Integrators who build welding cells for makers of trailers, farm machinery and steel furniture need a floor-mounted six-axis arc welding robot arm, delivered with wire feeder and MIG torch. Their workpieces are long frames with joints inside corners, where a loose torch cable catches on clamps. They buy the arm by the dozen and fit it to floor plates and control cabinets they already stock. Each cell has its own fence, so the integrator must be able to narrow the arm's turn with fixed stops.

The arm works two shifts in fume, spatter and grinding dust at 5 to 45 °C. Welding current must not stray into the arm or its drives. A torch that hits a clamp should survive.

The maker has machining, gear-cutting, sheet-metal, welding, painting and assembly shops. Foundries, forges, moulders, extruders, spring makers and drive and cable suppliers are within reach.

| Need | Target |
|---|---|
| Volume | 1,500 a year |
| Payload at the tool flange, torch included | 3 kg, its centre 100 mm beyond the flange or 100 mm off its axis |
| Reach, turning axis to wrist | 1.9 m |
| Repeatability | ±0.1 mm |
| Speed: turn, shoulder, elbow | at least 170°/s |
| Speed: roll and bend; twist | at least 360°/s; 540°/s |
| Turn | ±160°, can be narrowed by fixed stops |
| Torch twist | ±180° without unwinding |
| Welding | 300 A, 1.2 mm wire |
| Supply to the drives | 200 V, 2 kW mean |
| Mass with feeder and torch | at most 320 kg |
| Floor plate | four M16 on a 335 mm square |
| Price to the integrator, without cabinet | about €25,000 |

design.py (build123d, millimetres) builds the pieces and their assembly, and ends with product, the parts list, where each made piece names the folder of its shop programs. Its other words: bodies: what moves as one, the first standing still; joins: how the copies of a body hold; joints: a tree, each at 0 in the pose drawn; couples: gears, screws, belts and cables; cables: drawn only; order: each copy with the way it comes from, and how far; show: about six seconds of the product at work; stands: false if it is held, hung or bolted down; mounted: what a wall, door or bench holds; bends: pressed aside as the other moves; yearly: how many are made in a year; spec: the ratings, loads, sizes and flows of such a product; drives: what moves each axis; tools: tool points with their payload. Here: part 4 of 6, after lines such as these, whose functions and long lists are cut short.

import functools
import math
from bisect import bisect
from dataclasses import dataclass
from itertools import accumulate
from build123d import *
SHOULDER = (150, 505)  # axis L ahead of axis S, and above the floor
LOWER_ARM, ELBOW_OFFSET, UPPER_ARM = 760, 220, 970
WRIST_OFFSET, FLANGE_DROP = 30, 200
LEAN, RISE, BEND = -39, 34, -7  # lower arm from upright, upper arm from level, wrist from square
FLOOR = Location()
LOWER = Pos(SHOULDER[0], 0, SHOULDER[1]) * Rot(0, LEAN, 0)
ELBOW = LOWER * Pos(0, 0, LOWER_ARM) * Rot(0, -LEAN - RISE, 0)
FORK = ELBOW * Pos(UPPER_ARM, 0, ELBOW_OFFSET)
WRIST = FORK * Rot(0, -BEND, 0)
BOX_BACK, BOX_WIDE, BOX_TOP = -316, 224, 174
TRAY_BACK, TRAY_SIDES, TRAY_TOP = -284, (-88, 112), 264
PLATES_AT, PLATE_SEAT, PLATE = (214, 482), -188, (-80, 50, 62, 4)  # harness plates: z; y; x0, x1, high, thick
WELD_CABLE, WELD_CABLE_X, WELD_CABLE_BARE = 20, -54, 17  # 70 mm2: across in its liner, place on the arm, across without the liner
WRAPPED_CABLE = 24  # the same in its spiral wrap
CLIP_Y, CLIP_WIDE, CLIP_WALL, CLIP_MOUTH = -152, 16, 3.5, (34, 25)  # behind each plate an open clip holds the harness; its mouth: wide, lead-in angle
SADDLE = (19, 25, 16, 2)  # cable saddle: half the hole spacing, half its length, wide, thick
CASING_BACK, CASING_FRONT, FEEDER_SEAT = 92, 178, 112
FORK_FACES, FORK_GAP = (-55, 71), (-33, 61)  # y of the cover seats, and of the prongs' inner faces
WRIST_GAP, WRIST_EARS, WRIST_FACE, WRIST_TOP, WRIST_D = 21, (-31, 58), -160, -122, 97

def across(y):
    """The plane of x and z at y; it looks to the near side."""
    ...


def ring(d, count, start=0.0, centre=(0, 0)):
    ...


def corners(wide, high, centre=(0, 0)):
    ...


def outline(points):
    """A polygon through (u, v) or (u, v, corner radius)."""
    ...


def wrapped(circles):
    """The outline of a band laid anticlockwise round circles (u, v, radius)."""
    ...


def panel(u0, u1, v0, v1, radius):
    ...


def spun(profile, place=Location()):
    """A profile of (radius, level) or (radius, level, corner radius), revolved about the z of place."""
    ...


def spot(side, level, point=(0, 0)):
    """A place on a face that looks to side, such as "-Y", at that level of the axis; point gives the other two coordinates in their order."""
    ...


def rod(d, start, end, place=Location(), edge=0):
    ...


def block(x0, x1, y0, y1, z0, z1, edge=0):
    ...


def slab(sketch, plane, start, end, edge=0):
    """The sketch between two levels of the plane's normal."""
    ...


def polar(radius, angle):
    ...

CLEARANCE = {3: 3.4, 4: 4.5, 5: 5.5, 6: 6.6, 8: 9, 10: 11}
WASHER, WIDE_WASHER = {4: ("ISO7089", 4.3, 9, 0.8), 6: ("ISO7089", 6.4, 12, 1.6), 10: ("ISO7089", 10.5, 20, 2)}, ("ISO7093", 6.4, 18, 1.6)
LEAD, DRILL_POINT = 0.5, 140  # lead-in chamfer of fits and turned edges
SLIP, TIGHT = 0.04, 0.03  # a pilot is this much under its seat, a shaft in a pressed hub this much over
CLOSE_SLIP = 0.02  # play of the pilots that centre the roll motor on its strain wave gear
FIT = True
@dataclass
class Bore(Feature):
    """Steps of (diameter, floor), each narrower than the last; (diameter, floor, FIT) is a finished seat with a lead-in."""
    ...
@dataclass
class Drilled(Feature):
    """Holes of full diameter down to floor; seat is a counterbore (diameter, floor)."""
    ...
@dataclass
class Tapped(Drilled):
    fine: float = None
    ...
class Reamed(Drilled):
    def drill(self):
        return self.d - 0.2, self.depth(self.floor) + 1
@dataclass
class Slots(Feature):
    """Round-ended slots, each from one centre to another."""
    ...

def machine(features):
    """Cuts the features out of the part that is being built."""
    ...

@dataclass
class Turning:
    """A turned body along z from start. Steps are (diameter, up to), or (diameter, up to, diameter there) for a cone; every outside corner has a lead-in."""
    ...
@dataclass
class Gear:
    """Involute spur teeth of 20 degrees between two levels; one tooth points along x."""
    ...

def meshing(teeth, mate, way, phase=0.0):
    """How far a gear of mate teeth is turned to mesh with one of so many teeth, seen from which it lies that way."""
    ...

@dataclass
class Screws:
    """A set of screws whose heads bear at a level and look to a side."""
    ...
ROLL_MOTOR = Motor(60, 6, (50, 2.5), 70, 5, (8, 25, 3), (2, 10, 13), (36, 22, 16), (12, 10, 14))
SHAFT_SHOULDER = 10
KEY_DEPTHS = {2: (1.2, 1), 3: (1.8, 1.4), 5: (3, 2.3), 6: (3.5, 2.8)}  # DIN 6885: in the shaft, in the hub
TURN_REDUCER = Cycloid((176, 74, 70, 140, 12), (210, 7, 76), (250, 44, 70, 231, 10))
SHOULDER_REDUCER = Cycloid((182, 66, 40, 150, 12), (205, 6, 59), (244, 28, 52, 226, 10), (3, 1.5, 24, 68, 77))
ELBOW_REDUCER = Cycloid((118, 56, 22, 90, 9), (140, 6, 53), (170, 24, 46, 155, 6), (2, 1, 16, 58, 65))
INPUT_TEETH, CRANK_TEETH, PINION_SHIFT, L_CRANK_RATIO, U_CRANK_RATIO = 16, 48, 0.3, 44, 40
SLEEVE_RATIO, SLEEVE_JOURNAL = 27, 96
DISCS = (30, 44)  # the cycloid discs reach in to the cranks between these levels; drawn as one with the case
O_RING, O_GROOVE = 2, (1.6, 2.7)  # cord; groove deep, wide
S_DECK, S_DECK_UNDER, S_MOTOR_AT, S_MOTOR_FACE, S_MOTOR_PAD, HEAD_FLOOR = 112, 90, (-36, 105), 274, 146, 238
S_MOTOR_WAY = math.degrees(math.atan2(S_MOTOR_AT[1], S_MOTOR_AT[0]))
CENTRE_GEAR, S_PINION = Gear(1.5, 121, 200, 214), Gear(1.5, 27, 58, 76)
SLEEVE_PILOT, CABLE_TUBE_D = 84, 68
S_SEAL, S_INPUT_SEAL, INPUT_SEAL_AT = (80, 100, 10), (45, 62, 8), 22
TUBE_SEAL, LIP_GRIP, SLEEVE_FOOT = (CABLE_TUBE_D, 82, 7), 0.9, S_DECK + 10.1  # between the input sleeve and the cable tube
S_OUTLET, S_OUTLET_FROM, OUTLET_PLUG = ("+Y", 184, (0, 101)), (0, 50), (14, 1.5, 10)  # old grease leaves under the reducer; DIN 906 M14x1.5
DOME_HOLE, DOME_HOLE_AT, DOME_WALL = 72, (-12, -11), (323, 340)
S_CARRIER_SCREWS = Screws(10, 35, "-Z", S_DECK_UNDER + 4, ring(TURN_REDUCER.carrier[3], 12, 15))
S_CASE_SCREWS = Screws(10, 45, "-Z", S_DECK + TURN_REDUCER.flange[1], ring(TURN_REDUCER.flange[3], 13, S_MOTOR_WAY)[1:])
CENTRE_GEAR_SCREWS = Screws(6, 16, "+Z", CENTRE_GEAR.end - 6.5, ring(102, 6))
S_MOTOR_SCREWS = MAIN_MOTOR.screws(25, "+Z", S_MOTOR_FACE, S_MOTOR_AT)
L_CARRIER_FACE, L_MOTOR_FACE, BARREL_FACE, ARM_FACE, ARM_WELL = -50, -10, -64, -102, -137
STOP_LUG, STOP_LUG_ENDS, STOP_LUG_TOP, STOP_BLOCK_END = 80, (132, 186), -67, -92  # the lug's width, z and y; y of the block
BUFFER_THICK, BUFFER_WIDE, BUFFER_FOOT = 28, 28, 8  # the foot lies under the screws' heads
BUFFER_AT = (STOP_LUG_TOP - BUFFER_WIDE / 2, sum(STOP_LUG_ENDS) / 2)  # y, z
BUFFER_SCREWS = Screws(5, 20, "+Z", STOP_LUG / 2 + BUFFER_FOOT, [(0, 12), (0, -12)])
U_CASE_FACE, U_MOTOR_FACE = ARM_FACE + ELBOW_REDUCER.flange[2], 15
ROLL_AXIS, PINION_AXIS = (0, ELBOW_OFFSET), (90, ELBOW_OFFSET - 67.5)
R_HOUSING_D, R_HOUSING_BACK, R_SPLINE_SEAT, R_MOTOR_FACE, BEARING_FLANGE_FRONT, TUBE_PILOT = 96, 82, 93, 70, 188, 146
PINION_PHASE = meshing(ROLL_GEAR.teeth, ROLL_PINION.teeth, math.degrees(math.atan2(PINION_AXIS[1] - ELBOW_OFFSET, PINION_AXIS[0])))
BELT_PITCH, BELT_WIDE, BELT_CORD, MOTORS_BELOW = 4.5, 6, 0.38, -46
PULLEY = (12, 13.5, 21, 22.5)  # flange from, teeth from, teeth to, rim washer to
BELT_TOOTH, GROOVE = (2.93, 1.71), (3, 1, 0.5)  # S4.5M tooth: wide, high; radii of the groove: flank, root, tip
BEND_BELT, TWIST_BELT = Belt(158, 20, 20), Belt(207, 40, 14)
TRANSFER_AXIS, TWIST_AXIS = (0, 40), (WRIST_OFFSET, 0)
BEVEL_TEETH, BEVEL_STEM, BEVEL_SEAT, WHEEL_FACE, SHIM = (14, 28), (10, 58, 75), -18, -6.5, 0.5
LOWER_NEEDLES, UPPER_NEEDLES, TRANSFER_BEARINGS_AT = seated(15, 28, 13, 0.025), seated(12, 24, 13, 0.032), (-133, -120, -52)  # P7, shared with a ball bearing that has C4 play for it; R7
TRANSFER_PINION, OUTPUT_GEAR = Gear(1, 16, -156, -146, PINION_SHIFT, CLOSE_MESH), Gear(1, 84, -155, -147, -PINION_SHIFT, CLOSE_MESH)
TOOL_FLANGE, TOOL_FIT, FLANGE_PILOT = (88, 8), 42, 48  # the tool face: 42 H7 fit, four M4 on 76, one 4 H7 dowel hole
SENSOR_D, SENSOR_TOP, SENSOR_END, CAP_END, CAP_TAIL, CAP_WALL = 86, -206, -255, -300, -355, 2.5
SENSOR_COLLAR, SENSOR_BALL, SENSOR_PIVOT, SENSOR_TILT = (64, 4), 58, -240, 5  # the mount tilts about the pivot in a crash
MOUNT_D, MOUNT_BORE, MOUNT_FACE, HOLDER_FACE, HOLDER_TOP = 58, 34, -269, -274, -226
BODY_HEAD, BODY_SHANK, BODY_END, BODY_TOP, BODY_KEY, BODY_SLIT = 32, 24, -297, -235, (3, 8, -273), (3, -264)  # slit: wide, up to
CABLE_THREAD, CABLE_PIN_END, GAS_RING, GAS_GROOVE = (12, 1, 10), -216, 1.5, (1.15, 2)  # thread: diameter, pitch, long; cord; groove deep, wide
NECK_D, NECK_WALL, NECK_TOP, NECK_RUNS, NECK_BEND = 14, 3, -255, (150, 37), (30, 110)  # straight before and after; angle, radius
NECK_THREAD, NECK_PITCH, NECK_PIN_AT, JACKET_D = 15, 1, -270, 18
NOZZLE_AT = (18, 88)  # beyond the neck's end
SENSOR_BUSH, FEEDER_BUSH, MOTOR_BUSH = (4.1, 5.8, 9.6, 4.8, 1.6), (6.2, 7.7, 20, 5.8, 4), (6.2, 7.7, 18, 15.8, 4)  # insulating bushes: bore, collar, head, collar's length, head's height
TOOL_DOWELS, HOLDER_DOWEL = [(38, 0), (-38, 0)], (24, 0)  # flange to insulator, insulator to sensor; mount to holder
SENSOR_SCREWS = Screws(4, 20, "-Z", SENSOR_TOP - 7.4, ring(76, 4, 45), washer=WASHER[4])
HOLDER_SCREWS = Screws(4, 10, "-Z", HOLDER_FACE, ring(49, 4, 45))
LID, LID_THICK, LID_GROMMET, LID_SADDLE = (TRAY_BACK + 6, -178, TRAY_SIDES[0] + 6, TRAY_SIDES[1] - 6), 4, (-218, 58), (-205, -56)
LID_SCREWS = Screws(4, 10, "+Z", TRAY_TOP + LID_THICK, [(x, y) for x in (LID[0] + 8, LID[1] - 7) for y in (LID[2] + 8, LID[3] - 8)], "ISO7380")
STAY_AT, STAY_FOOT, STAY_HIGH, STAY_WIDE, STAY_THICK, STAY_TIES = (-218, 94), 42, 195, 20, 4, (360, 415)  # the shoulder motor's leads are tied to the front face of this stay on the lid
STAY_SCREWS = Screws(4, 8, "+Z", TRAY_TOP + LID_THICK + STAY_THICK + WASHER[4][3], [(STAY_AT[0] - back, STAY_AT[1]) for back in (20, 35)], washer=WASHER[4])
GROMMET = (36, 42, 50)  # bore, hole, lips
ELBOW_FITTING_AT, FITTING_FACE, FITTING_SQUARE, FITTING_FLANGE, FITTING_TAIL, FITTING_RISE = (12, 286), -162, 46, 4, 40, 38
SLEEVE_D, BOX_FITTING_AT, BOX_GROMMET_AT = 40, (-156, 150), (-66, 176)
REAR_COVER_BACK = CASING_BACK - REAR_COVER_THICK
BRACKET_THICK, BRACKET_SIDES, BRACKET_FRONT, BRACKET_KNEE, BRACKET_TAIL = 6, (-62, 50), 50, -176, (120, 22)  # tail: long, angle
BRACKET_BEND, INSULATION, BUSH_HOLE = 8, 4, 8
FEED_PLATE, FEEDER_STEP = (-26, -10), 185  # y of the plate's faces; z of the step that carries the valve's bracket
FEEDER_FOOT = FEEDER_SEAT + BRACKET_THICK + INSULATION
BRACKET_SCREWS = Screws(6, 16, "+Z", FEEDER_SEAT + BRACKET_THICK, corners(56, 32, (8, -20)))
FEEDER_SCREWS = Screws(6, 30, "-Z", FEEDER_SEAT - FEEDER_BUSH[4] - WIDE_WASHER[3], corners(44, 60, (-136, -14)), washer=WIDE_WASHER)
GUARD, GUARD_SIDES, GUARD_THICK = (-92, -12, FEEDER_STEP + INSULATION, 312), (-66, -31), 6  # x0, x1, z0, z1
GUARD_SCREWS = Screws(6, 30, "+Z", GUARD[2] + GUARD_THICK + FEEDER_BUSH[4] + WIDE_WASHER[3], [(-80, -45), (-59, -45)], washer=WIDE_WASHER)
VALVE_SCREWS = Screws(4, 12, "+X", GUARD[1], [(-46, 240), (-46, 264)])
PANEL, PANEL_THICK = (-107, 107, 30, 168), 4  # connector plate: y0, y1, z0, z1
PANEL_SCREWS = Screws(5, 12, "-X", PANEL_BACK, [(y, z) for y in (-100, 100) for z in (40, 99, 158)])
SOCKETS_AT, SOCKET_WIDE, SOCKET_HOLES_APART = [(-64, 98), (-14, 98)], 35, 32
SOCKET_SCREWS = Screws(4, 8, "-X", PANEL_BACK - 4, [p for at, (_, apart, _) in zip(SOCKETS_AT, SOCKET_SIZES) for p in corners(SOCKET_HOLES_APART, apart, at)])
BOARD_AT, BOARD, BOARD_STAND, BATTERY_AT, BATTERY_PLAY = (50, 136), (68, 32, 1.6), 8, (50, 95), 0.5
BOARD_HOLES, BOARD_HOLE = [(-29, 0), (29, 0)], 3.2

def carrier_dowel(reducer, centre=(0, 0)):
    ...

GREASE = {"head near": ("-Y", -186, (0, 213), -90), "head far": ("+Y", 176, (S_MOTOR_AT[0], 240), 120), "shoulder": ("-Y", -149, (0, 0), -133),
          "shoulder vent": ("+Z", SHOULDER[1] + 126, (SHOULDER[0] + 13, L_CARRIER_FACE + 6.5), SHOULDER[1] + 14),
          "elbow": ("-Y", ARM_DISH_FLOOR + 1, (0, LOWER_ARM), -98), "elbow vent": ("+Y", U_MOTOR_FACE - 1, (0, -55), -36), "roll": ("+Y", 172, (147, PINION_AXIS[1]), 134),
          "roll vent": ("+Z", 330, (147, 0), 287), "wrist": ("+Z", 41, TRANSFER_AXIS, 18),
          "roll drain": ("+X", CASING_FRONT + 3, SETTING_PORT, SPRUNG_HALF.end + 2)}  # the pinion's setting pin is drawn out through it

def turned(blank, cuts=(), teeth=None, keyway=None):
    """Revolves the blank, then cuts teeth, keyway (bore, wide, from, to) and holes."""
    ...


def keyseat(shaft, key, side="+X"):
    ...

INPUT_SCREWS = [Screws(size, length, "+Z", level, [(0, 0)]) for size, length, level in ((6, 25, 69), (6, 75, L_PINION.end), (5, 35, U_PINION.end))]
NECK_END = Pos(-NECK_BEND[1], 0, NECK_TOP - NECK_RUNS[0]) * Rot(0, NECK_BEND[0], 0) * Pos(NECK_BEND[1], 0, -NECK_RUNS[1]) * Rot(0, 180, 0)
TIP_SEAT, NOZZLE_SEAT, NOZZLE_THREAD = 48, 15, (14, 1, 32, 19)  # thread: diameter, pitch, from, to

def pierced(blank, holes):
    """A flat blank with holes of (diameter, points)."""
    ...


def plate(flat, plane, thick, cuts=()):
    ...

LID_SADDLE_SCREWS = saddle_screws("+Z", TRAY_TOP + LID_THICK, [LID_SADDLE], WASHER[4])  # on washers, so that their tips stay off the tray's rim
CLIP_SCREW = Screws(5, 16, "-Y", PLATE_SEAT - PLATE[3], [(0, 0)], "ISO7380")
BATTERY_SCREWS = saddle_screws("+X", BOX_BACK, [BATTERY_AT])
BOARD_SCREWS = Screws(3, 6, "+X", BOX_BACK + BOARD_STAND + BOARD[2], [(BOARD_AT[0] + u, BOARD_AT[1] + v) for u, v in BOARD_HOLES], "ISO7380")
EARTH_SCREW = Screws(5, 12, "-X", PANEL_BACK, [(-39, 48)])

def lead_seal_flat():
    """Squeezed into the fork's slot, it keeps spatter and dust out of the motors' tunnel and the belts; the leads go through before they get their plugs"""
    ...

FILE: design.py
def make_lead_seal():
    return plate(*lead_seal_flat())


@dataclass
class Folded:
    """A strip between two sides in y. Its underside starts at (x, z) on a heading, and runs through flat legs and bends of (angle, inner radius)."""
    thick: float
    sides: tuple
    start: tuple
    heading: float
    legs: list
    bends: list

    def frames(self):
        """Where each leg begins: x along it, z through the sheet."""
        frames = [Pos(self.start[0], 0, self.start[1]) * Rot(0, -self.heading, 0)]
        for leg, (angle, radius) in zip(self.legs, self.bends):
            lift = radius + self.thick if angle > 0 else -radius
            frames.append(frames[-1] * Pos(leg, 0, lift) * Rot(0, -angle, 0) * Pos(0, 0, -lift))
        return frames

def folded(strip, cuts):
    with BuildPart() as piece:
        for frame, leg, bend in zip(strip.frames(), strip.legs, strip.bends + [None]):
            flat = block(0, leg, *strip.sides, 0, strip.thick)
            add(frame * flat)
            if bend:
                angle, radius = bend
                axis = Axis((leg, 0, radius + strip.thick), (0, -1, 0)) if angle > 0 else Axis((leg, 0, -radius), (0, 1, 0))
                revolve(frame * flat.faces().sort_by(Axis.X)[-1], axis.located(frame), abs(angle))
        machine(cuts)
    return piece.part


BRACKET = Folded(BRACKET_THICK, BRACKET_SIDES, (BRACKET_FRONT, FEEDER_SEAT + BRACKET_THICK), 180, [BRACKET_FRONT - BRACKET_KNEE, BRACKET_TAIL[0]], [(BRACKET_TAIL[1], BRACKET_BEND)])
BRACKET_CUTS = [Drilled("screws", "+Z", FEEDER_SEAT + BRACKET_THICK, screws.points, d, FEEDER_SEAT - 1) for screws, d in ((BRACKET_SCREWS, 6.6), (FEEDER_SCREWS, BUSH_HOLE))]


def make_feeder_bracket():
    return folded(BRACKET, BRACKET_CUTS)


VALVE_BRACKET = Folded(GUARD_THICK, GUARD_SIDES, GUARD[::2], 0, [end - start - GUARD_THICK - BRACKET_BEND for start, end in (GUARD[:2], GUARD[2:])], [(90, BRACKET_BEND)])
VALVE_BRACKET_CUTS = [Drilled("bushes", "+Z", GUARD[2] + GUARD_THICK, GUARD_SCREWS.points, BUSH_HOLE, GUARD[2] - 1), VALVE_SCREWS.passing("valve screws", GUARD[1] - GUARD_THICK)]


def make_valve_bracket():
    return folded(VALVE_BRACKET, VALVE_BRACKET_CUTS)


LEAD_STAY = Folded(STAY_THICK, (STAY_AT[1] - STAY_WIDE / 2, STAY_AT[1] + STAY_WIDE / 2), (STAY_AT[0] - STAY_FOOT, TRAY_TOP + LID_THICK), 0,
                   [leg - 2 * STAY_THICK for leg in (STAY_FOOT, STAY_HIGH)], [(90, STAY_THICK)])
LEAD_STAY_CUTS = [STAY_SCREWS.passing("screws", TRAY_TOP + LID_THICK), Drilled("cable ties", "+X", STAY_AT[0], [(STAY_AT[1], z) for z in STAY_TIES], 6, STAY_AT[0] - STAY_THICK - 1)]


def make_lead_stay():
    return folded(LEAD_STAY, LEAD_STAY_CUTS)


SADDLE_FOOT, SADDLE_LEG = SADDLE[1] - WELD_CABLE / 2 - 2 * SADDLE[3], WELD_CABLE / 2 + 1 - 2 * SADDLE[3]
CABLE_SADDLE = Folded(SADDLE[3], (-SADDLE[2] / 2, SADDLE[2] / 2), (-SADDLE[1], 0), 0, [SADDLE_FOOT, SADDLE_LEG, 2, SADDLE_LEG, SADDLE_FOOT],
                      [(90, SADDLE[3]), (-90, WELD_CABLE / 2 - 1), (-90, WELD_CABLE / 2 - 1), (90, SADDLE[3])])
CABLE_SADDLE_CUTS = [Drilled("screws", "+Z", SADDLE[3], ring(2 * SADDLE[0], 2), 4.5, -1)]


def make_cable_saddle():
    return folded(CABLE_SADDLE, CABLE_SADDLE_CUTS)


def make_battery_board():
    """Two battery sockets, joined by diodes, so that a new pack goes in before the old one comes out"""
    long, wide, thick = BOARD
    return plate(pierced(outline(corners(long, wide)), [(BOARD_HOLE, BOARD_HOLES)]), Plane.XY, thick)


# ---------------------------------------------------------------- bought pieces: outer shapes and mounting faces

HEADS = {3: (5.5, 5.7, 2.5), 4: (7, 7.6, 3), 5: (8.5, 9.5, 4), 6: (10, 10.5, 5), 8: (13, 14, 6), 10: (16, 17.5, 8)}  # cap head, button head, key


@functools.cache
def make_screw(standard, size, length):
    (cap, button, key), r = HEADS[size], size / 2
    head = {"ISO4762": [(cap / 2, 0), (cap / 2, 0.9 * size), (cap / 2 - 0.1 * size, size), (0, size)], "ISO4026": [(0, 0)],
            "ISO7380": [(button / 2, 0), (button / 2, 0.1 * size), (0.38 * button, 0.38 * size), (0.24 * button, 0.55 * size), (0, 0.55 * size)]}[standard]
    with BuildPart() as screw:
        add(spun([(0, -length), (r - 0.4, -length), (r, 0.4 - length), (r, 0), *head]))
        with BuildSketch(Plane.XY.offset(head[-1][1])):
            RegularPolygon(key / 2 if standard == "ISO4762" else key / 3, 6, major_radius=False)
        extrude(amount=-0.4 * size, mode=Mode.SUBTRACT)
    return screw.part


def make_shoulder_screw():
    return turned(Turning(-13.1, [(4, -5.1), (5, 0), (9, 2.5)]))


def make_dowel(d, long):
    return spun([(0, 0), (d / 2 - 0.4, 0), (d / 2, 0.4), (d / 2, long - 0.4), (d / 2 - 0.4, long), (0, long)])


def make_diamond_pin(d, long, head):
    """Beside a pilot or a round dowel it sets only the angle: its head is relieved along x, toward them, and slides in on two lands"""
    shank, neck, fit = long - head, d / 8, 0.02  # the shank is p6, so that it stays as it is pressed in; the head f7
    with BuildPart() as pin:
        with BuildSketch():
            Polygon((0.4 * d, 0), (0, 0.6 * d), (-0.4 * d, 0), (0, -0.6 * d))
        extrude(amount=long)
        add(Pos(0, 0, shank + neck) * make_dowel(d - fit, head - neck), mode=Mode.INTERSECT)
        add([make_dowel(d + fit, shank), rod(0.65 * d, shank, shank + neck)])
    return pin.part


def make_insulating_washer(bore, collar, head, long, high):
    """Its head lies under a steel washer, and its collar keeps the screw off the hole's wall."""
    return spun([(bore / 2, -long), (collar / 2, -long), (collar / 2, 0), (head / 2, 0), (head / 2, high), (bore / 2, high)])


def make_sleeve(d, bore, start, end):
    return spun([(bore / 2, start), (d / 2, start), (d / 2, end), (bore / 2, end)])


def make_key(shaft, key):
    wide, long, start = key
    with BuildPart() as piece:
        with BuildSketch(Plane.YZ.offset(shaft / 2 - KEY_DEPTHS[wide][0])):
            with Locations((0, start + long / 2)):
                SlotOverall(long, wide, rotation=90)
        extrude(amount=wide)
    return piece.part


def make_grease_plug(d, _, long):
    with BuildPart() as plug:
        add(rod(d, -long, 0))
        with BuildSketch():
            RegularPolygon(d / 4, 6, major_radius=False)
        extrude(amount=-long / 2, mode=Mode.SUBTRACT)
    return plug.part


RING_LAND, RING_FLOOR = 0.17, 0.1  # a ring's thickness at its shoulders and in its track, as shares of outside less bore


def raceway(bore, outside, wide, play):
    land, floor = (bore / 2 + share * (outside - bore) + play for share in (RING_LAND, RING_FLOOR))
    return [(land, 0.3 * wide + play), (floor, 0.35 * wide + play), (floor, 0.65 * wide - play), (land, 0.7 * wide - play)]


def make_inner_ring(journal, seat, wide):
    bore, outside = round(journal), round(seat)
    r, track = bore / 2, raceway(bore, outside, wide, 0)
    return spun([(r + 0.3, 0), (track[0][0], 0), *track, (track[0][0], wide), (r + 0.3, wide), (r, wide - 0.3), (r, 0.3)])


def make_outer_ring(journal, seat, wide, front=RING_LAND):
    """With its rolling elements and shields, which lie back from the faces. An angular contact ring has no shoulder at its front, z = 0."""
    bore, outside = round(journal), round(seat)
    r, track = outside / 2, raceway(bore, outside, wide, 0.03)
    face, rim = (r - share * (outside - bore) for share in (front, RING_LAND))
    return spun([(track[0][0], 0.3), (face, 0.3), (face, 0), (r - 0.3, 0), (r, 0.3), (r, wide - 0.3), (r - 0.3, wide), (rim, wide), (rim, wide - 0.3), (track[0][0], wide - 0.3), *track[::-1]])


def make_needle_ring(bore, outside):
    """The upper needle bearing's rings come apart: a plain inner ring, and the outer ring with its needles."""
    return turned(Turning(0, [(outside, UPPER_NEEDLES[2])], [(bore, UPPER_NEEDLES[2])]))


def make_circlip(clip):
    """As it sits in its groove; its band is drawn at an even width"""
    root, way = clip.root / 2, math.copysign(1, clip.d - clip.root)
    inner, outer = sorted((root, root + way * clip.band))
    eyes = root + way * 0.55 * clip.lug
    half_gap = math.degrees(clip.lug / eyes)
    with BuildPart() as circlip:
        with BuildSketch():
            Circle(outer)
            Circle(inner, mode=Mode.SUBTRACT)
            Polygon((0, 0), *[polar(2 * outer, math.radians(side * half_gap)) for side in (-1, 1)], align=None, mode=Mode.SUBTRACT)
            with PolarLocations(eyes, 2, -half_gap, 4 * half_gap):
                Circle(0.45 * clip.lug)
                Circle(clip.eye / 2, mode=Mode.SUBTRACT)
        extrude(amount=clip.thick)
    return circlip.part


def make_seal(shaft, outside, wide, grip=0.0):
    """The air side lies on z = 0, the lip faces the grease; left free, it would close by grip a side."""
    r, room = shaft / 2 - grip, (outside - shaft) / 2 + grip
    shape = [(0.25, 0), (0.93, 0), (1, 0.1), (1, 0.9), (0.93, 1), (0.72, 1), (0.72, 0.28), (0.42, 0.28), (0.42, 0.92), (0.2, 0.92), (0, 0.72), (0, 0.62), (0.22, 0.28)]
    return spun([(r + u * room, v * wide) for u, v in shape])


def groove_level(reducer):
    return (reducer.flange[2] + reducer.case[2]) / 2


def make_o_ring(reducer):
    with BuildPart() as o_ring:
        Torus(reducer.case[0] / 2 - O_GROOVE[0] + O_RING / 2, O_RING / 2)
    return o_ring.part


def make_gas_ring():
    with BuildPart() as o_ring:
        Torus((NECK_D + GAS_RING) / 2, GAS_RING / 2)
    return o_ring.part


def make_torch_cable_pin():
    """Crimped on the torch cable. Its shoulder carries the current and an O-ring; gas and liner pass through it"""
    (d, _, long), (deep, wide) = CABLE_THREAD, GAS_GROOVE
    with BuildPart() as pin:
        revolve(Turning(BODY_TOP - long, [(d, BODY_TOP), (27, HOLDER_TOP)]).section(), Axis.Z)
        with BuildSketch(Plane.XY.offset(HOLDER_TOP)):
            RegularPolygon(11, 6, major_radius=False)
        extrude(amount=CABLE_PIN_END - HOLDER_TOP)
        add([rod(7, BODY_TOP - long, CABLE_PIN_END), make_sleeve(NECK_D + GAS_RING + wide, NECK_D + GAS_RING - wide, BODY_TOP, BODY_TOP + deep)], mode=Mode.SUBTRACT)
    return pin.part


def motor_outline(motor, notched):
    with BuildSketch() as sketch:
        Rectangle(motor.frame, motor.frame)
        Circle(motor.circle / 2 + 1.1 * motor.screw, mode=Mode.INTERSECT)
        if notched:
            with Locations(*ring(motor.circle + 4 * motor.screw, 4, 45)):
                RectangleRounded(5 * motor.screw, 5 * motor.screw, motor.screw, mode=Mode.SUBTRACT)
    return sketch.sketch


def make_motor_stator(motor):
    stator, journal = motor.stack[0], motor.shaft[0] + 2.06
    with BuildPart() as piece:
        add(slab(motor_outline(motor, False), Plane.XY, -motor.flange, 0))
        add(slab(motor_outline(motor, True), Plane.XY, -stator, -motor.flange))
        revolve(Turning(-1, [(motor.pilot[0] - (CLOSE_SLIP if motor is ROLL_MOTOR else SLIP), motor.pilot[1])]).section(), Axis.Z)
        add([rod(journal, -stator, motor.pilot[1]), rod(0.5 * motor.frame + 1.5, -stator, -motor.flange)], mode=Mode.SUBTRACT)
        machine([motor.screws(0, "-Z", 0, (0, 0)).passing("flange screws", 0)])
    return piece.part


def make_motor_brake(motor):
    (stator, brake, _), fin = motor.stack, motor.frame / 26
    with BuildPart() as piece:
        add(slab(motor_outline(motor, True), Plane.XY, -stator - brake, -stator))
        add([rod(motor.shaft[0] + 2.06, -stator - brake, -stator), rod(0.6 * motor.frame + 2, -stator - brake, -stator - 0.6 * brake)], mode=Mode.SUBTRACT)
        if motor.frame > 80:  # cooling fins
            with Locations((0, 0, -stator - brake)), PolarLocations(motor.frame / 2, 4), GridLocations(1, 2 * fin, 1, 7):
                Box(3 * fin, fin, 1.6 * brake, mode=Mode.SUBTRACT)
    return piece.part


def make_motor_encoder(motor):
    top, long, r, plug = -sum(motor.stack[:2]), motor.stack[2], 0.36 * motor.frame, motor.plugs[1]
    with BuildPart() as piece:
        add(spun([(0, top - long), (r - 1, top - long, 0.08 * r + 1), (r, top), (0, top)]))
        add(block(0, motor.frame / 2, -0.7 * plug, 0.7 * plug, top - long / 2 - 0.65 * plug, top - long / 2 + 0.65 * plug, 1))
        add(rod(1.5 * r, top - 0.6 * long, top), mode=Mode.SUBTRACT)
    return piece.part


def make_motor_plugs(motor):
    """The keyed plugs of the power and brake lead, and of the encoder lead."""
    with BuildPart() as piece:
        for (end, _, z), d in zip(motor.plug_ends(), motor.plugs):
            nut = motor.frame / 2 + 0.5 * motor.plugs[2]
            add(spun([(0, motor.frame / 2), (d / 2, motor.frame / 2), (d / 2, nut), (0.42 * d, nut), (0.36 * d, end), (0, end)], spot("+X", 0, (0, z))))
    return piece.part


def rotor_thread(motor):
    _, long, thread = motor.shaft
    return Tapped("end screw", "+Z", long, [(0, 0)], thread, long - 2.4 * thread)


def make_motor_rotor(motor):
    """Shaft with magnets, brake disc and encoder disc."""
    (stator, brake, encoder), (d, long, _), frame = motor.stack, motor.shaft, motor.frame
    disc, code = -stator - 0.65 * brake, -stator - brake - 0.4 * encoder
    steps = [(0.45 * frame, code), (d, disc - 3), (0.6 * frame, disc), (d + 2, 3 - stator), (0.5 * frame, -motor.flange - 0.2), (d + 2, SHAFT_SHOULDER), (d - 0.02, long)]
    return turned(Turning(code - 1.5, steps), [keyseat(d, motor.key), rotor_thread(motor)])


def disc_bore(reducer):
    return 2 * crank_places(reducer)[0][0] + reducer.cranks[2] + 3 if reducer.cranks else reducer.carrier[3]


def make_reducer_case(reducer):
    (d, start, end), (flange, low, high, circle, screw), groove = reducer.case, reducer.flange, groove_level(reducer)
    bore, holes = reducer.carrier[0] + 0.06, S_CASE_SCREWS.points if reducer is TURN_REDUCER else ring(circle, 12, 15)
    with BuildPart() as case:
        add(turned(Turning(start, [(d, low), (flange, high), (d - SLIP, end)], [(bore, DISCS[0]), (disc_bore(reducer), DISCS[1]), (bore, end)]), [Drilled("screws", "+Z", high, holes, CLEARANCE[screw], low - 1)]))
        add(make_sleeve(d + 2, d - 2 * O_GROOVE[0], groove - O_GROOVE[1] / 2, groove + O_GROOVE[1] / 2), mode=Mode.SUBTRACT)
    return case.part


def crank_places(reducer):
    count, module = reducer.cranks[:2]
    return ring(module * (INPUT_TEETH + CRANK_TEETH), count)


def carrier_threads(reducer):
    return Tapped("carrier screws", "-Z", 0, ring(*reducer.carrier[3:], 15 * (reducer is TURN_REDUCER)), 10, 20)


def make_reducer_carrier(reducer):
    d, long, bore = reducer.carrier[:3]
    steps = [(d - SLIP, DISCS[0] - 0.05), (disc_bore(reducer) - 0.6, DISCS[1] + 0.05), (d - SLIP, long)]
    with BuildPart() as carrier:
        add(turned(Turning(0, steps, [(bore, long)]), [carrier_threads(reducer), Reamed("dowel", "-Z", 0, carrier_dowel(reducer), 8, 11)]))
        if reducer.cranks:
            add([rod(reducer.cranks[2] + 0.06, 28, long, Pos(p)) for p in crank_places(reducer)], mode=Mode.SUBTRACT)
        else:
            add([rod(SLEEVE_JOURNAL + 0.06, 10, long), rod(SLEEVE_JOURNAL + 11, DISCS[0] - 0.05, DISCS[1] + 0.05), rod(8, 0, DISCS[0], Pos(S_OUTLET_FROM))], mode=Mode.SUBTRACT)
    return carrier.part


def make_reducer_crank(reducer):
    _, module, d, start, end = reducer.cranks
    teeth = Gear(module, CRANK_TEETH, start, end, -PINION_SHIFT)
    return turned(Turning(28.1, [(d, start), (teeth.tip, end)]), teeth=teeth)


SLEEVE_THREADS = Tapped("gear screws", "+Z", CENTRE_GEAR.start, CENTRE_GEAR_SCREWS.points, 6, CENTRE_GEAR.start - 11.2)


def make_reducer_input_sleeve():
    end, journal = HEAD_FLOOR - 6, [(SLEEVE_JOURNAL, S_DECK + DISCS[0]), (SLEEVE_JOURNAL + 10, S_DECK + DISCS[1]), (SLEEVE_JOURNAL, S_DECK + 75)]
    bore = [(TUBE_SEAL[1], SLEEVE_FOOT + TUBE_SEAL[2]), (70, end)]
    return turned(Turning(SLEEVE_FOOT, [*journal, (116, CENTRE_GEAR.start), (SLEEVE_PILOT - SLIP, CENTRE_GEAR.end), (S_SEAL[0], end)], bore, ramp=(S_SEAL[0], end)), [SLEEVE_THREADS])


def make_circular_spline(wave):
    d, wide, circle = wave.spline
    return turned(Turning(0, [(d - 0.02, wide)], [(wave.cup[0] + 0.1, wide)]), [Drilled("screws", "+Z", wide, ring(circle, 8, 22.5), 3.4, -1)])


def make_flexspline(wave):
    (d, deep, boss, bore, circle), top = wave.cup, wave.spline[1] - 0.5
    with BuildPart() as cup:
        add(spun([(bore / 2, -deep), (boss / 2, -deep), (boss / 2, 1 - deep), (d / 2, 1 - deep), (d / 2, top), (d / 2 - 0.8, top), (d / 2 - 0.8, 1.8 - deep), (boss / 2, 1.8 - deep),
                  (boss / 2, 3 - deep), (bore / 2, 3 - deep)]))
        machine([Drilled("screws", "+Z", 3 - deep, ring(circle, 8), CLEARANCE[4], -deep - 1)])
    return cup.part


def make_wave_generator(wave):
    bore, start, end, key = wave.hub
    cam = min(end, wave.spline[1] - 1)
    return turned(Turning(start, [(17, 0), (wave.cup[0] - 1.7, cam), *[(17, end)] * (end > cam)], [(bore, end)]), keyway=(bore, key, start, end))


def make_belt(belt, up):
    (large, small), (motor, leaves, wrap, run) = belt.radii, belt.lay(up)
    stretches = [((0, 0), large, 0, large * leaves), ((0, 0), large, leaves, run), (motor, small, leaves, small * wrap), (motor, small, leaves + wrap, run), ((0, 0), large, leaves + wrap, math.inf)]

    def point(s, out):
        """So far along the pitch line, and so far outside it."""
        for k, (centre, r, angle, long) in enumerate(stretches):
            if s <= long:
                return Vector(centre) + (Vector(polar(r + out, angle)) + Vector(polar(s, angle + math.pi / 2)) if k % 2 else Vector(polar(r + out, angle + s / r)))
            s -= long

    wide, high = BELT_TOOTH
    flank = [(math.sqrt(wide ** 2 - deep ** 2) - wide / 2, -deep) for deep in (BELT_CORD, BELT_CORD + high / 2, BELT_CORD + high)]
    tooth = [(-s, out) for s, out in flank] + flank[::-1]
    inside = Wire.make_polygon([point(k * BELT_PITCH + s, out) for k in range(belt.teeth) for s, out in tooth])
    middle = (PULLEY[1] + PULLEY[2]) / 2
    return slab(Face(wrapped([(0, 0, large + 0.9), (*motor, small + 0.9)]).wire(), [inside]), Plane.XY, middle - BELT_WIDE / 2, middle + BELT_WIDE / 2)


MOUNT_THREADS = Tapped("holder screws", "-Z", MOUNT_FACE, HOLDER_SCREWS.points, HOLDER_SCREWS.size, MOUNT_FACE + 6)


def make_shock_sensor():
    (collar, long), seat = SENSOR_COLLAR, SENSOR_SCREWS.seat + SENSOR_BUSH[4]
    blank = Turning(SENSOR_END - long, [(collar, SENSOR_END), (SENSOR_D - 1, SENSOR_TOP - 16), (SENSOR_D - 3, SENSOR_TOP - 14), (SENSOR_D, SENSOR_TOP)], [(47.5, SENSOR_PIVOT), (TOOL_FIT, SENSOR_TOP)])
    flutes = Slots("room for the screws", "-Z", SENSOR_END, [(p, (1.3 * p[0], 1.3 * p[1])) for p in SENSOR_SCREWS.points], 11.5, seat)
    holes = [Drilled("bushes", "-Z", seat, SENSOR_SCREWS.points, SENSOR_BUSH[1] + 0.2, SENSOR_TOP + 0.5), Reamed("dowel", "+Z", SENSOR_TOP, TOOL_DOWELS[1:], 4, SENSOR_TOP - 7)]
    with BuildPart() as housing:
        add(turned(blank, [flutes, *holes]))
        with Locations((0, 0, SENSOR_PIVOT)):
            Sphere(SENSOR_BALL / 2 + 0.03, mode=Mode.SUBTRACT)
    return housing.part


def make_sensor_mount():
    """The sensor's moving part; its springs, seat and contact aren't drawn."""
    top = SENSOR_PIVOT + 12
    with BuildPart() as mount:
        with Locations((0, 0, SENSOR_PIVOT)):
            Sphere(SENSOR_BALL / 2)
        split(bisect_by=Plane.XY.offset(top), keep=Keep.BOTTOM)
        revolve(Turning(MOUNT_FACE, [(MOUNT_D, MOUNT_THREADS.floor), (42, top)]).section(), Axis.Z)
        machine([Bore("holder seat", "-Z", MOUNT_FACE, (0, 0), [(MOUNT_BORE, top + 1, FIT)]), MOUNT_THREADS, Reamed("dowel", "-Z", MOUNT_FACE, [HOLDER_DOWEL], 4, MOUNT_THREADS.floor)])
    return mount.part


def make_gas_nozzle():
    return turned(Turning(NOZZLE_AT[0], [(22, NOZZLE_AT[1] - 30), (22, NOZZLE_AT[1], 16)], [(18, NOZZLE_AT[1] - 30), (13, NOZZLE_AT[1])]))


def make_nozzle_insulator():
    """Keeps the welding current out of the nozzle; its skirt covers the diffuser."""
    return turned(Turning(-NECK_THREAD - 4, [(22, NOZZLE_AT[0]), (18 + 2 * TIGHT, NOZZLE_THREAD[2])], [(JACKET_D + 0.3, NOZZLE_SEAT), NOZZLE_THREAD[::2]]))


def make_torch_cable_boot():
    """Guards the torch cable where it enters the wrist."""
    with BuildPart() as boot:
        add(rod(46.6, WRIST_TOP - 11, WRIST_TOP - 1))
        add(block(-30, 30, 0.5 - WRIST_GAP, WRIST_GAP - 0.5, WRIST_FACE, 0), mode=Mode.INTERSECT)
        add(slab(wrapped([(0, 0, WRIST_GAP - 0.7), (17, 0, 15)]), Plane.XY, WRIST_TOP - 1, WRIST_TOP + 24))
        add(rod(35.5, WRIST_FACE, 0), mode=Mode.SUBTRACT)
    return boot.part


def make_contact_tip():
    return turned(Turning(TIP_SEAT - 8, [(6, TIP_SEAT), (8, NOZZLE_AT[1] - 4), (8, NOZZLE_AT[1] + 6, 4.5)], [(1.4, NOZZLE_AT[1] + 6)]))


FEED_ROLLS, FEEDER_MOTOR_AT, FEEDER_OUTLET = [(x, ELBOW_OFFSET + way * 20.7) for x in (-215, -165) for way in (1, -1)], (-130, -38), -8
WELD_TERMINAL, KNOB_STUD = (-33, -22, 164), (6, 12)
# The welding cable's seat slants forward and down, so that the cable leaves past the lower arm's edge when U is raised fully
TERMINAL_SLANT, TERMINAL_CLOCK, TERMINAL_DEEP, TERMINAL_SPOUT = 35, -30, 9, (-8, 20)  # off square; turned about the face's normal; its floor; the boot's spout, from and to
TERMINAL = spot("-Y", WELD_TERMINAL[1], WELD_TERMINAL[::2]) * Rot(0, 0, TERMINAL_CLOCK) * Rot(0, TERMINAL_SLANT, 0)
FEED_MOTOR_SCREWS = Screws(6, 35, "+Y", FEED_PLATE[1] + MOTOR_BUSH[4] + WASHER[6][3], [(-130, 245), (-102, 248), (-128, 266)], washer=WASHER[6])
OUTLET_SCREWS = Screws(5, 40, "+X", -18, [(-3, 158), (-3, 176)])
OUTLET_BLOCK, OUTLET_BOSS, GAS_INLET = (-50, OUTLET_SCREWS.level, WELD_TERMINAL[1], 18, 148, ELBOW_OFFSET + 18), 34, (-30, -4)
BOOT_WALL, BOOT_GRIP = 2, 0.5  # the boot is stretched on, by this much a side
FEED_COUPLING, FEED_COUPLING_AT = (16, 12, 10), (-148, 257)  # between the gear motor and the rolls' gears: diameter, its hexagon across, long
WIRE_WAY, WIRE_BORE = spot("+X", 0, ROLL_AXIS), 2  # for 1.2 wire
WIRE_GUIDE, WIRE_GUIDE_POST = (5, FEED_ROLLS[-1][0] + 6, FEEDER_OUTLET - 11), -137  # diameter, from, to; x of its post
WIRE_GUIDE_SCREW = Screws(3, 6, "+Y", WIRE_GUIDE[0] / 2 + 6, [(WIRE_GUIDE_POST, ELBOW_OFFSET)], "ISO4026")
GEAR_COVER, GEAR_COVER_AT = (84, -36), (-205, 205)  # diameter, y of its face
KNOB_SEATS = [Tapped("pressure knob", "+Z", 308, [(-254, -18)], KNOB_STUD[0], 294), Tapped("latch knob", "-X", -270, [(-18, 280)], KNOB_STUD[0], -256)]
FEEDER_THREADS = [FEEDER_SCREWS.tapped("foot screws", FEEDER_FOOT), GUARD_SCREWS.tapped("bracket screws", FEEDER_STEP), OUTLET_SCREWS.tapped("outlet screws", OUTLET_BLOCK[0]),
                  WIRE_GUIDE_SCREW.tapped("guide screw", WIRE_GUIDE_SCREW.level), *KNOB_SEATS]
FEED_MOTOR_THREADS = FEED_MOTOR_SCREWS.tapped("frame screws", FEED_PLATE[0] - INSULATION)


def make_feeder_coupling(play=0.0):
    """Of polyamide, so that no metal runs from the motor's shaft to the rolls."""
    d, flats, long = FEED_COUPLING
    with BuildPart() as coupling:
        with BuildSketch(across(FEED_PLATE[0])), Locations(FEED_COUPLING_AT):
            RegularPolygon(flats / 2 + play, 6, major_radius=False)
        extrude(amount=-long - play)
        add(rod(d, 0, INSULATION, spot("-Y", FEED_PLATE[0], FEED_COUPLING_AT)))
    return coupling.part


def make_feeder_frame():
    """With its rolls, their gears, and the wire's guides before and between them."""
    (near, far), (cover, face), middle = FEED_PLATE, GEAR_COVER, (FEED_ROLLS[0][0] + FEED_ROLLS[-1][0]) / 2
    with BuildPart() as frame:
        add(block(-170, OUTLET_BLOCK[0], -56, 28, FEEDER_FOOT, FEEDER_FOOT + 22, 3))
        add(block(-110, OUTLET_BLOCK[0], -56, 20, FEEDER_FOOT + 6, FEEDER_STEP, 3))
        add(slab(wrapped([(-222, 170, 34), (-70, 146, 14), (-70, 238, 14), (-190, 290, 12), (-254, 290, 14), (-250, 205, 18)]), across(0), -far, -near, 3))
        add(rod(cover, face, -20, spot("+Y", 0, GEAR_COVER_AT), 5))
        add([spot("-Y", face, GEAR_COVER_AT) * Rot(0, 0, 60 * k) * block(6 - cover / 2, cover / 2 - 6, -1.5, 1.5, 0, 2) for k in range(3)])  # the gear cover's ribs
        add([rod(d, -2, 3, spot("-Y", face, p), 1) for d, points in ((18, [GEAR_COVER_AT]), (8, ring(cover - 22, 3, 30, GEAR_COVER_AT))) for p in points])  # its hub and screw heads
        add([rod(14, -31, -20, spot("+Y", 0, p), 2) for p in ((-226, 152), (-250, 262), (-178, 272))])
        add([rod(12, -10, 0, spot(seat.side, seat.level, *seat.points)) for seat in KNOB_SEATS])
        add(block(-272, -250, -16, 12, ELBOW_OFFSET - 14, ELBOW_OFFSET + 14, 3))
        add(block(-262, -140, -14, 12, ELBOW_OFFSET + 44, ELBOW_OFFSET + 62, 3))  # pressure arm
        add([spun([(0, -12), (20, -12), (20, 6), (8, 6), (8, 12), (0, 12)], spot("+Y", 0, p)) for p in FEED_ROLLS])
        add([block(x - half, x + half, far, WIRE_GUIDE_SCREW.level, ELBOW_OFFSET - 6, ELBOW_OFFSET + 6) for x, half in ((middle, 4), (WIRE_GUIDE_POST, 6))])
        add([rod(WIRE_GUIDE[0], start, x - 10, WIRE_WAY) for start, x in ((-250, FEED_ROLLS[0][0]), (FEED_ROLLS[0][0] + 10, FEED_ROLLS[-1][0]))])
        add([rod(WIRE_BORE, -280, FEED_ROLLS[-1][0] - 10, WIRE_WAY), rod(WIRE_GUIDE[0] + 2 * SLIP, WIRE_GUIDE_POST - 6, WIRE_GUIDE_POST + 6, WIRE_WAY), make_feeder_coupling(SLIP)], mode=Mode.SUBTRACT)
        machine([*FEEDER_THREADS, Drilled("motor screws' bushes", "+Y", far, FEED_MOTOR_SCREWS.points, BUSH_HOLE, near - 0.5)])
    return frame.part


def make_wire_guide():
    """Leads the wire from the last rolls' nip, into which its point reaches, to the torch cable's liner."""
    d, start, end = WIRE_GUIDE
    return turned(Turning(start, [(WIRE_BORE + 0.6, start + 6, d), (d, end - LEAD), (d, end, d - 2 * LEAD)], [(WIRE_BORE, end)]))


def make_feeder_motor():
    with BuildPart() as motor:
        add(block(-160, -92, -70, FEED_MOTOR_THREADS.level, 236, 306, 5))
        add(spun([(0, 304), (33, 304), (33, 316), (36, 316), (36, 440), (37, 440), (37, 462, 5), (0, 462)], Pos(FEEDER_MOTOR_AT)))
        machine([FEED_MOTOR_THREADS])
    return motor.part


def make_feeder_knob(d, long):
    """One sets the rolls' pressure, one latches the pressure arm."""
    stud, deep = KNOB_STUD
    return spun([(0, -deep), (stud / 2, -deep), (stud / 2, 0), (5.5, 0), (5.5, 10), (9, 12), (d / 2, long, 3.5), (0, long)])


def make_feeder_outlet():
    """Brass block that takes the torch cable, the welding current and the gas."""
    with BuildPart() as outlet:
        add(block(*OUTLET_BLOCK, 2))
        add(rod(OUTLET_BOSS, -54, FEEDER_OUTLET, WIRE_WAY, 2))
        add(rod(WRAPPED_CABLE, -TERMINAL_DEEP, TERMINAL_DEEP, TERMINAL), mode=Mode.SUBTRACT)
        machine([Bore("wire guide's seat", "-X", -54, ROLL_AXIS, [(WIRE_GUIDE[0] + 2 * SLIP, WIRE_GUIDE[2], FIT), (WIRE_BORE, FEEDER_OUTLET + 1)]), OUTLET_SCREWS.passing("screws", OUTLET_BLOCK[0])])
    return outlet.part


def make_outlet_boot():
    """Covers the live block, its screws and the welding cable's terminal"""
    x0, _, y0, y1, z0, z1 = OUTLET_BLOCK
    with BuildPart() as boot:
        add(slab(panel(y0 - BOOT_WALL, y1 + BOOT_WALL, z0 - BOOT_WALL, z1 + BOOT_WALL, 4), Plane.YZ, x0 + 0.5, FEEDER_OUTLET - BOOT_WALL))
        add(rod(WRAPPED_CABLE + 2 * BOOT_WALL, *TERMINAL_SPOUT, TERMINAL))
        add(slab(panel(y0 + BOOT_GRIP, y1 - BOOT_GRIP, z0 + BOOT_GRIP, z1 - BOOT_GRIP, 2), Plane.YZ, x0, FEEDER_OUTLET - 2 * BOOT_WALL), mode=Mode.SUBTRACT)
        add([rod(WRAPPED_CABLE, -TERMINAL_DEEP - 1, TERMINAL_SPOUT[1], TERMINAL), rod(OUTLET_BOSS - 2 * BOOT_GRIP, x0, FEEDER_OUTLET, WIRE_WAY), rod(8, -1, BOOT_WALL, spot("+Z", z1, GAS_INLET))], mode=Mode.SUBTRACT)
    return boot.part


VALVE_THREADS = VALVE_SCREWS.tapped("screws", GUARD[1] - GUARD_THICK)


def make_gas_valve():
    with BuildPart() as valve:
        add(block(-44, GUARD[1] - GUARD_THICK, -62, -30, 228, 276, 2))
        add(block(-84, -42, -61, -31, 236, 270, 4))
        machine([VALVE_THREADS])
    return valve.part


FITTING_TURN = 24


def harness_fitting(elbow):
    """Flanged end fitting of the sleeve, with the harness's multipole connector in its tail."""
    r = SLEEVE_D / 2 + 2
    with BuildPart() as fitting:
        add(slab(pierced(panel(-29, 29, -29, 29, 6), [(4.5, corners(FITTING_SQUARE, FITTING_SQUARE)[elbow:])]), Plane.XY, 0, FITTING_FLANGE))
        add(rod(FITTING_TAIL, -16, 1))
        add(spun([(0, 2), (r, 2), (r, FITTING_TURN + r + 1, r - 2), (0, FITTING_TURN + r + 1)]) if elbow else rod(2 * r, 2, 18, edge=1.5))
        if elbow:
            add(rod(2 * r - 1, 0, 26, Pos(0, 0, FITTING_TURN + 2) * Rot(0, 0, FITTING_RISE) * Rot(0, 90, 0), 1.5))
    return fitting.part


def make_harness_elbow():
    return harness_fitting(True)


def make_harness_gland():
    return harness_fitting(False)


def make_grommet(sheet):
    bore, hole, lips = (d / 2 for d in GROMMET)
    return spun([(bore, -3, 1.2), (lips, -3, 1.2), (lips, 0), (hole, 0), (hole, sheet), (lips, sheet), (lips, sheet + 3, 1.2), (bore, sheet + 3, 1.2)])


TRAY_LEADS = list(zip((9, 6, 9, 6), ring(16, 4)))  # diameter, place


def make_tray_grommet():
    with BuildPart() as grommet:
        add([make_grommet(LID_THICK), rod(GROMMET[0] + 2, 0, LID_THICK)])
        add([rod(d, 0, LID_THICK, Pos(p)) for d, p in TRAY_LEADS], mode=Mode.SUBTRACT)
    return grommet.part


def make_dome_grommet():
    """Closes the head's core hole round the welding cable"""
    (low, high), bore, r = DOME_WALL, WELD_CABLE_BARE / 2, DOME_HOLE / 2 + 1
    return spun([(bore, low), (r - 2, low), (r, low + 3), (r, high), (r + 2, high), (r + 2, high + 3, 1.5), (bore, high + 3, 1.5)])


def make_cable_liner():
    """Keeps the saddle's edges off the welding cable"""
    return make_sleeve(WELD_CABLE + 0.6, WELD_CABLE_BARE, -SADDLE[2], SADDLE[2])


def make_stop_buffer():
    seat, face = STOP_LUG / 2, STOP_LUG / 2 + BUFFER_THICK
    with BuildPart() as buffer:
        with BuildSketch(Plane.XY.offset(seat)):
            RectangleRounded(BUFFER_WIDE, STOP_LUG_ENDS[1] - STOP_LUG_ENDS[0], 2)
        extrude(amount=BUFFER_THICK)
        machine([BUFFER_SCREWS.passing("screws", seat, face)])
    return buffer.part

CLIP_THREAD = Tapped("clip screw", "-Y", PLATE_SEAT, CLIP_SCREW.points, CLIP_SCREW.size, PLATE_SEAT + 13)


def make_harness_clip():
    """Open toward the arm's inside, so that it snaps over the sleeve the way its plate goes on."""
    r, half = SLEEVE_D / 2, CLIP_MOUTH[0] / 2
    throat = math.sqrt(r ** 2 - half ** 2)
    jaw = [(half, CLIP_Y), (half, CLIP_Y + throat), (half + (r + CLIP_WALL - throat) * math.tan(math.radians(CLIP_MOUTH[1])), CLIP_Y + r + CLIP_WALL)]
    with BuildPart() as clip:
        with BuildSketch():
            with Locations((0, CLIP_Y)):
                Circle(r + CLIP_WALL)
                Rectangle(r, CLIP_Y - PLATE_SEAT, align=(Align.CENTER, Align.MAX))
                Rectangle(2 * (r + CLIP_WALL), r, align=(Align.CENTER, Align.MIN))
                Circle(r, mode=Mode.SUBTRACT)
            add(outline(jaw + [(-x, y) for x, y in jaw[::-1]]), mode=Mode.SUBTRACT)
        extrude(amount=CLIP_WIDE / 2, both=True)
        machine([CLIP_THREAD])
    return clip.part


def make_lever_socket(high, apart, rows):
    """The robot's side has the pins, so that the cabinet's live lead ends in shrouded contacts."""
    wide, end = SOCKET_WIDE, high / 2
    with BuildPart() as socket:
        add(slab(pierced(panel(-21.5, 21.5, -apart / 2 - 5, apart / 2 + 5, 4), [(4.5, corners(SOCKET_HOLES_APART, apart))]), Plane.XY, 0, 4))
        add(slab(panel(-20, 20, -end - 3, end + 3, 5), Plane.XY, 4, 28))
        add(slab(panel(0.5 - wide / 2, wide / 2 - 0.5, 0.5 - end, end - 0.5, 3), Plane.XY, -20, 0))
        add(slab(panel(-17, 17, -end, end, 3), Plane.XY, 12, 28), mode=Mode.SUBTRACT)
        add([rod(7, end + 2, end + 9, spot(side, 0, (0, 18))) for side in ("+Y", "-Y")])  # pegs for the plug's lever
        with BuildSketch(Plane.XY.offset(12)), GridLocations(5, 7, 6, rows):
            Circle(0.8)
        extrude(amount=9)
    return socket.part


def make_round_socket(thread, grip=PANEL_THICK):
    return turned(Turning(-grip - 18, [(thread - 3, -grip - 8), (thread, 0), (thread + 5, 3), (thread, 18)], [(0, 4), (thread - 7, 18)]))


def make_socket_nut(thread, grip=PANEL_THICK):
    with BuildPart() as nut:
        with BuildSketch(Plane.XY.offset(-grip)):
            RegularPolygon(thread / 2 + 2, 6, major_radius=False)
            Circle(thread / 2, mode=Mode.SUBTRACT)
        extrude(amount=-5)
    return nut.part


def make_earth_nut():
    with BuildPart() as nut:
        with BuildSketch():
            RegularPolygon(4, 6, major_radius=False)
            Circle(EARTH_SCREW.size / 2, mode=Mode.SUBTRACT)
        extrude(amount=4.7)
    return nut.part


def make_standoff():
    with BuildPart() as standoff:
        with BuildSketch():
            RegularPolygon(2.75, 6, major_radius=False)
        extrude(amount=BOARD_STAND)
        add(rod(3, -PANEL_THICK, 0))
        add(rod(3, 2, BOARD_STAND), mode=Mode.SUBTRACT)
    return standoff.part


def make_battery():
    """Its case has a waist for the saddle."""
    r, waist = WELD_CABLE / 2, (SADDLE[2] + BATTERY_PLAY) / 2
    with BuildPart() as battery:
        add(rod(WELD_CABLE, -20, 20, Rot(0, 0, 90)))
        add([block(-r, r + 2, -r - 1, r + 1, *sorted((way * waist, way * 27)), 1.5) for way in (1, -1)])
    return battery.part


# ---------------------------------------------------------------- places

def turn(angle):
    return Rot(0, 0, angle)


def lift(z):
    return Pos(0, 0, z)


def flip(z):
    return Pos(0, 0, z) * Rot(180, 0, 0)


def at(frame, *point):
    return [round(v, 4) for v in (frame * Pos(*point or (0, 0, 0))).position]


def along(frame, *direction):
    return [round(v, 7) for v in (frame * Pos(*direction or (0, 0, 1))).position - frame.position]


def crank_frames(frame, reducer):
    return [frame * Pos(p) * turn(meshing(INPUT_TEETH, CRANK_TEETH, math.degrees(math.atan2(p[1], p[0])))) for p in crank_places(reducer)]


S_REDUCER, S_MOTOR = lift(S_DECK), spot("-Z", S_MOTOR_FACE, S_MOTOR_AT)
S_ROTOR = S_MOTOR * turn(-meshing(CENTRE_GEAR.teeth, S_PINION.teeth, S_MOTOR_WAY))
L_CARRIER, L_CASE, L_MOTOR = spot("-Y", L_CARRIER_FACE, SHOULDER), LOWER * spot("-Y", L_CARRIER_FACE), spot("-Y", L_MOTOR_FACE, SHOULDER)
U_CARRIER, U_CASE = LOWER * spot("+Y", ARM_FACE, (0, LOWER_ARM)), ELBOW * spot("+Y", ARM_FACE)
U_MOTOR, U_ROTOR = ELBOW * spot("-Y", U_MOTOR_FACE) * turn(90), LOWER * spot("-Y", U_MOTOR_FACE, (0, LOWER_ARM))
L_CRANKS, U_CRANKS = crank_frames(L_CARRIER, SHOULDER_REDUCER), crank_frames(U_CARRIER, ELBOW_REDUCER)
ROLL, PINION = ELBOW * spot("+X", 0, ROLL_AXIS), ELBOW * spot("+X", 0, PINION_AXIS)
PINION_TURNED = PINION * turn(PINION_PHASE)
R_MOTOR = PINION * lift(R_MOTOR_FACE)
BEND_SIDE, BEND_OUTPUT, TWIST_SIDE = FORK * spot("-Y", 0), WRIST * spot("-Y", 0), FORK * spot("+Y", 0)
BEND_SEAT, TWIST_SEAT = BEND_SIDE * lift(-FORK_FACES[0]), TWIST_SIDE * lift(FORK_FACES[1])
B_MOTOR, T_MOTOR = FORK * spot("-Y", FORK_FACES[0], BEND_BELT.motor), FORK * spot("+Y", FORK_FACES[1], TWIST_BELT.motor)
B_ROTOR, T_ROTOR = B_MOTOR * turn(BEND_BELT.motor_phase(1)), T_MOTOR * turn(TWIST_BELT.motor_phase(-1))
BEVEL_PHASE = BEND * BEVEL_TEETH[0] / BEVEL_TEETH[1]  # bending the wrist rolls the wheel round the pinion
TRANSFER, TWIST = WRIST * Pos(TRANSFER_AXIS) * turn(BEVEL_PHASE), WRIST * Pos(TWIST_AXIS)
OUTPUT_PHASE = meshing(TRANSFER_PINION.teeth, OUTPUT_GEAR.teeth, math.degrees(math.atan2(-TRANSFER_AXIS[1], WRIST_OFFSET)), BEVEL_PHASE)
TOOL = TWIST * turn(OUTPUT_PHASE)
NOZZLE_FRAME = TOOL * NECK_END
TORCH_DOWELS = [TOOL * Pos(*p, z) for p, z in zip([*TOOL_DOWELS, HOLDER_DOWEL], (-FLANGE_DROP - 3, SENSOR_TOP - 7, HOLDER_FACE))]
MAIN_MOTORS, WRIST_MOTORS = [S_MOTOR * turn(180), L_MOTOR * turn(180)], [B_MOTOR * turn(180), T_MOTOR]
ARM_PLATES = [LOWER * lift(z) for z in PLATES_AT]
BUFFERS = [LOWER * spot(side, 0, BUFFER_AT) for side in ("+X", "-X")]
SADDLES = [spot("+X", BOX_BACK, BATTERY_AT) * turn(90), spot("+Z", TRAY_TOP + LID_THICK, LID_SADDLE), *[at * spot("-Y", PLATE_SEAT - PLATE[3], (WELD_CABLE_X, 0)) for at in ARM_PLATES]]
HEAD_FITTING, BOX_FITTING = spot("-Y", FITTING_FACE, ELBOW_FITTING_AT), ELBOW * spot("-X", REAR_COVER_BACK, BOX_FITTING_AT)
KNOBS = [ELBOW * spot(seat.side, seat.level, *seat.points) for seat in KNOB_SEATS]
FRAMES = {"base": FLOOR, "head": FLOOR, "lower arm": LOWER, "casing": ELBOW, "upper arm": FORK, "wrist": WRIST, "flange": TOOL, "torch": TOOL}
PLUG_BODIES = ["head", "head", "lower arm", "head", "lower arm", "casing", "casing", "casing", "wrist", "casing"]
PLUGS = [FRAMES[link] * spot(*port[:3]) for link, port in zip(PLUG_BODIES, GREASE.values())]

# Screws in the drives are class 12.9, and all are set with thread locker. Faces and screws that border grease get liquid gasket; neither film is drawn
# On cast aluminium they stand on hardened washers (300 HV), M10 at 32 kN and M6 at 10 kN, which keeps the seats under 150 MPa.
FASTENERS = {  # screw set, the frames in which it stands, its body
    "Connector plate screw": (PANEL_SCREWS, [FLOOR], "base"),
    "Socket screw": (SOCKET_SCREWS, [FLOOR], "base"),
    "Earth screw": (EARTH_SCREW, [FLOOR], "base"),
    "Board screw": (BOARD_SCREWS, [FLOOR], "base"),
    "Battery saddle screw": (BATTERY_SCREWS, [FLOOR], "base"),
    "S carrier screw": (S_CARRIER_SCREWS, [FLOOR], "base"),
    "S case screw": (S_CASE_SCREWS, [FLOOR], "head"),
    "Centre gear screw": (CENTRE_GEAR_SCREWS, [FLOOR], "S centre gear"),
    "S input screw": (INPUT_SCREWS[0], [S_ROTOR], "S rotor"),
    "S motor screw": (S_MOTOR_SCREWS, [FLOOR], "head"),
    "Lid screw": (LID_SCREWS, [FLOOR], "head"),
    "Lid saddle screw": (LID_SADDLE_SCREWS, [FLOOR], "head"),
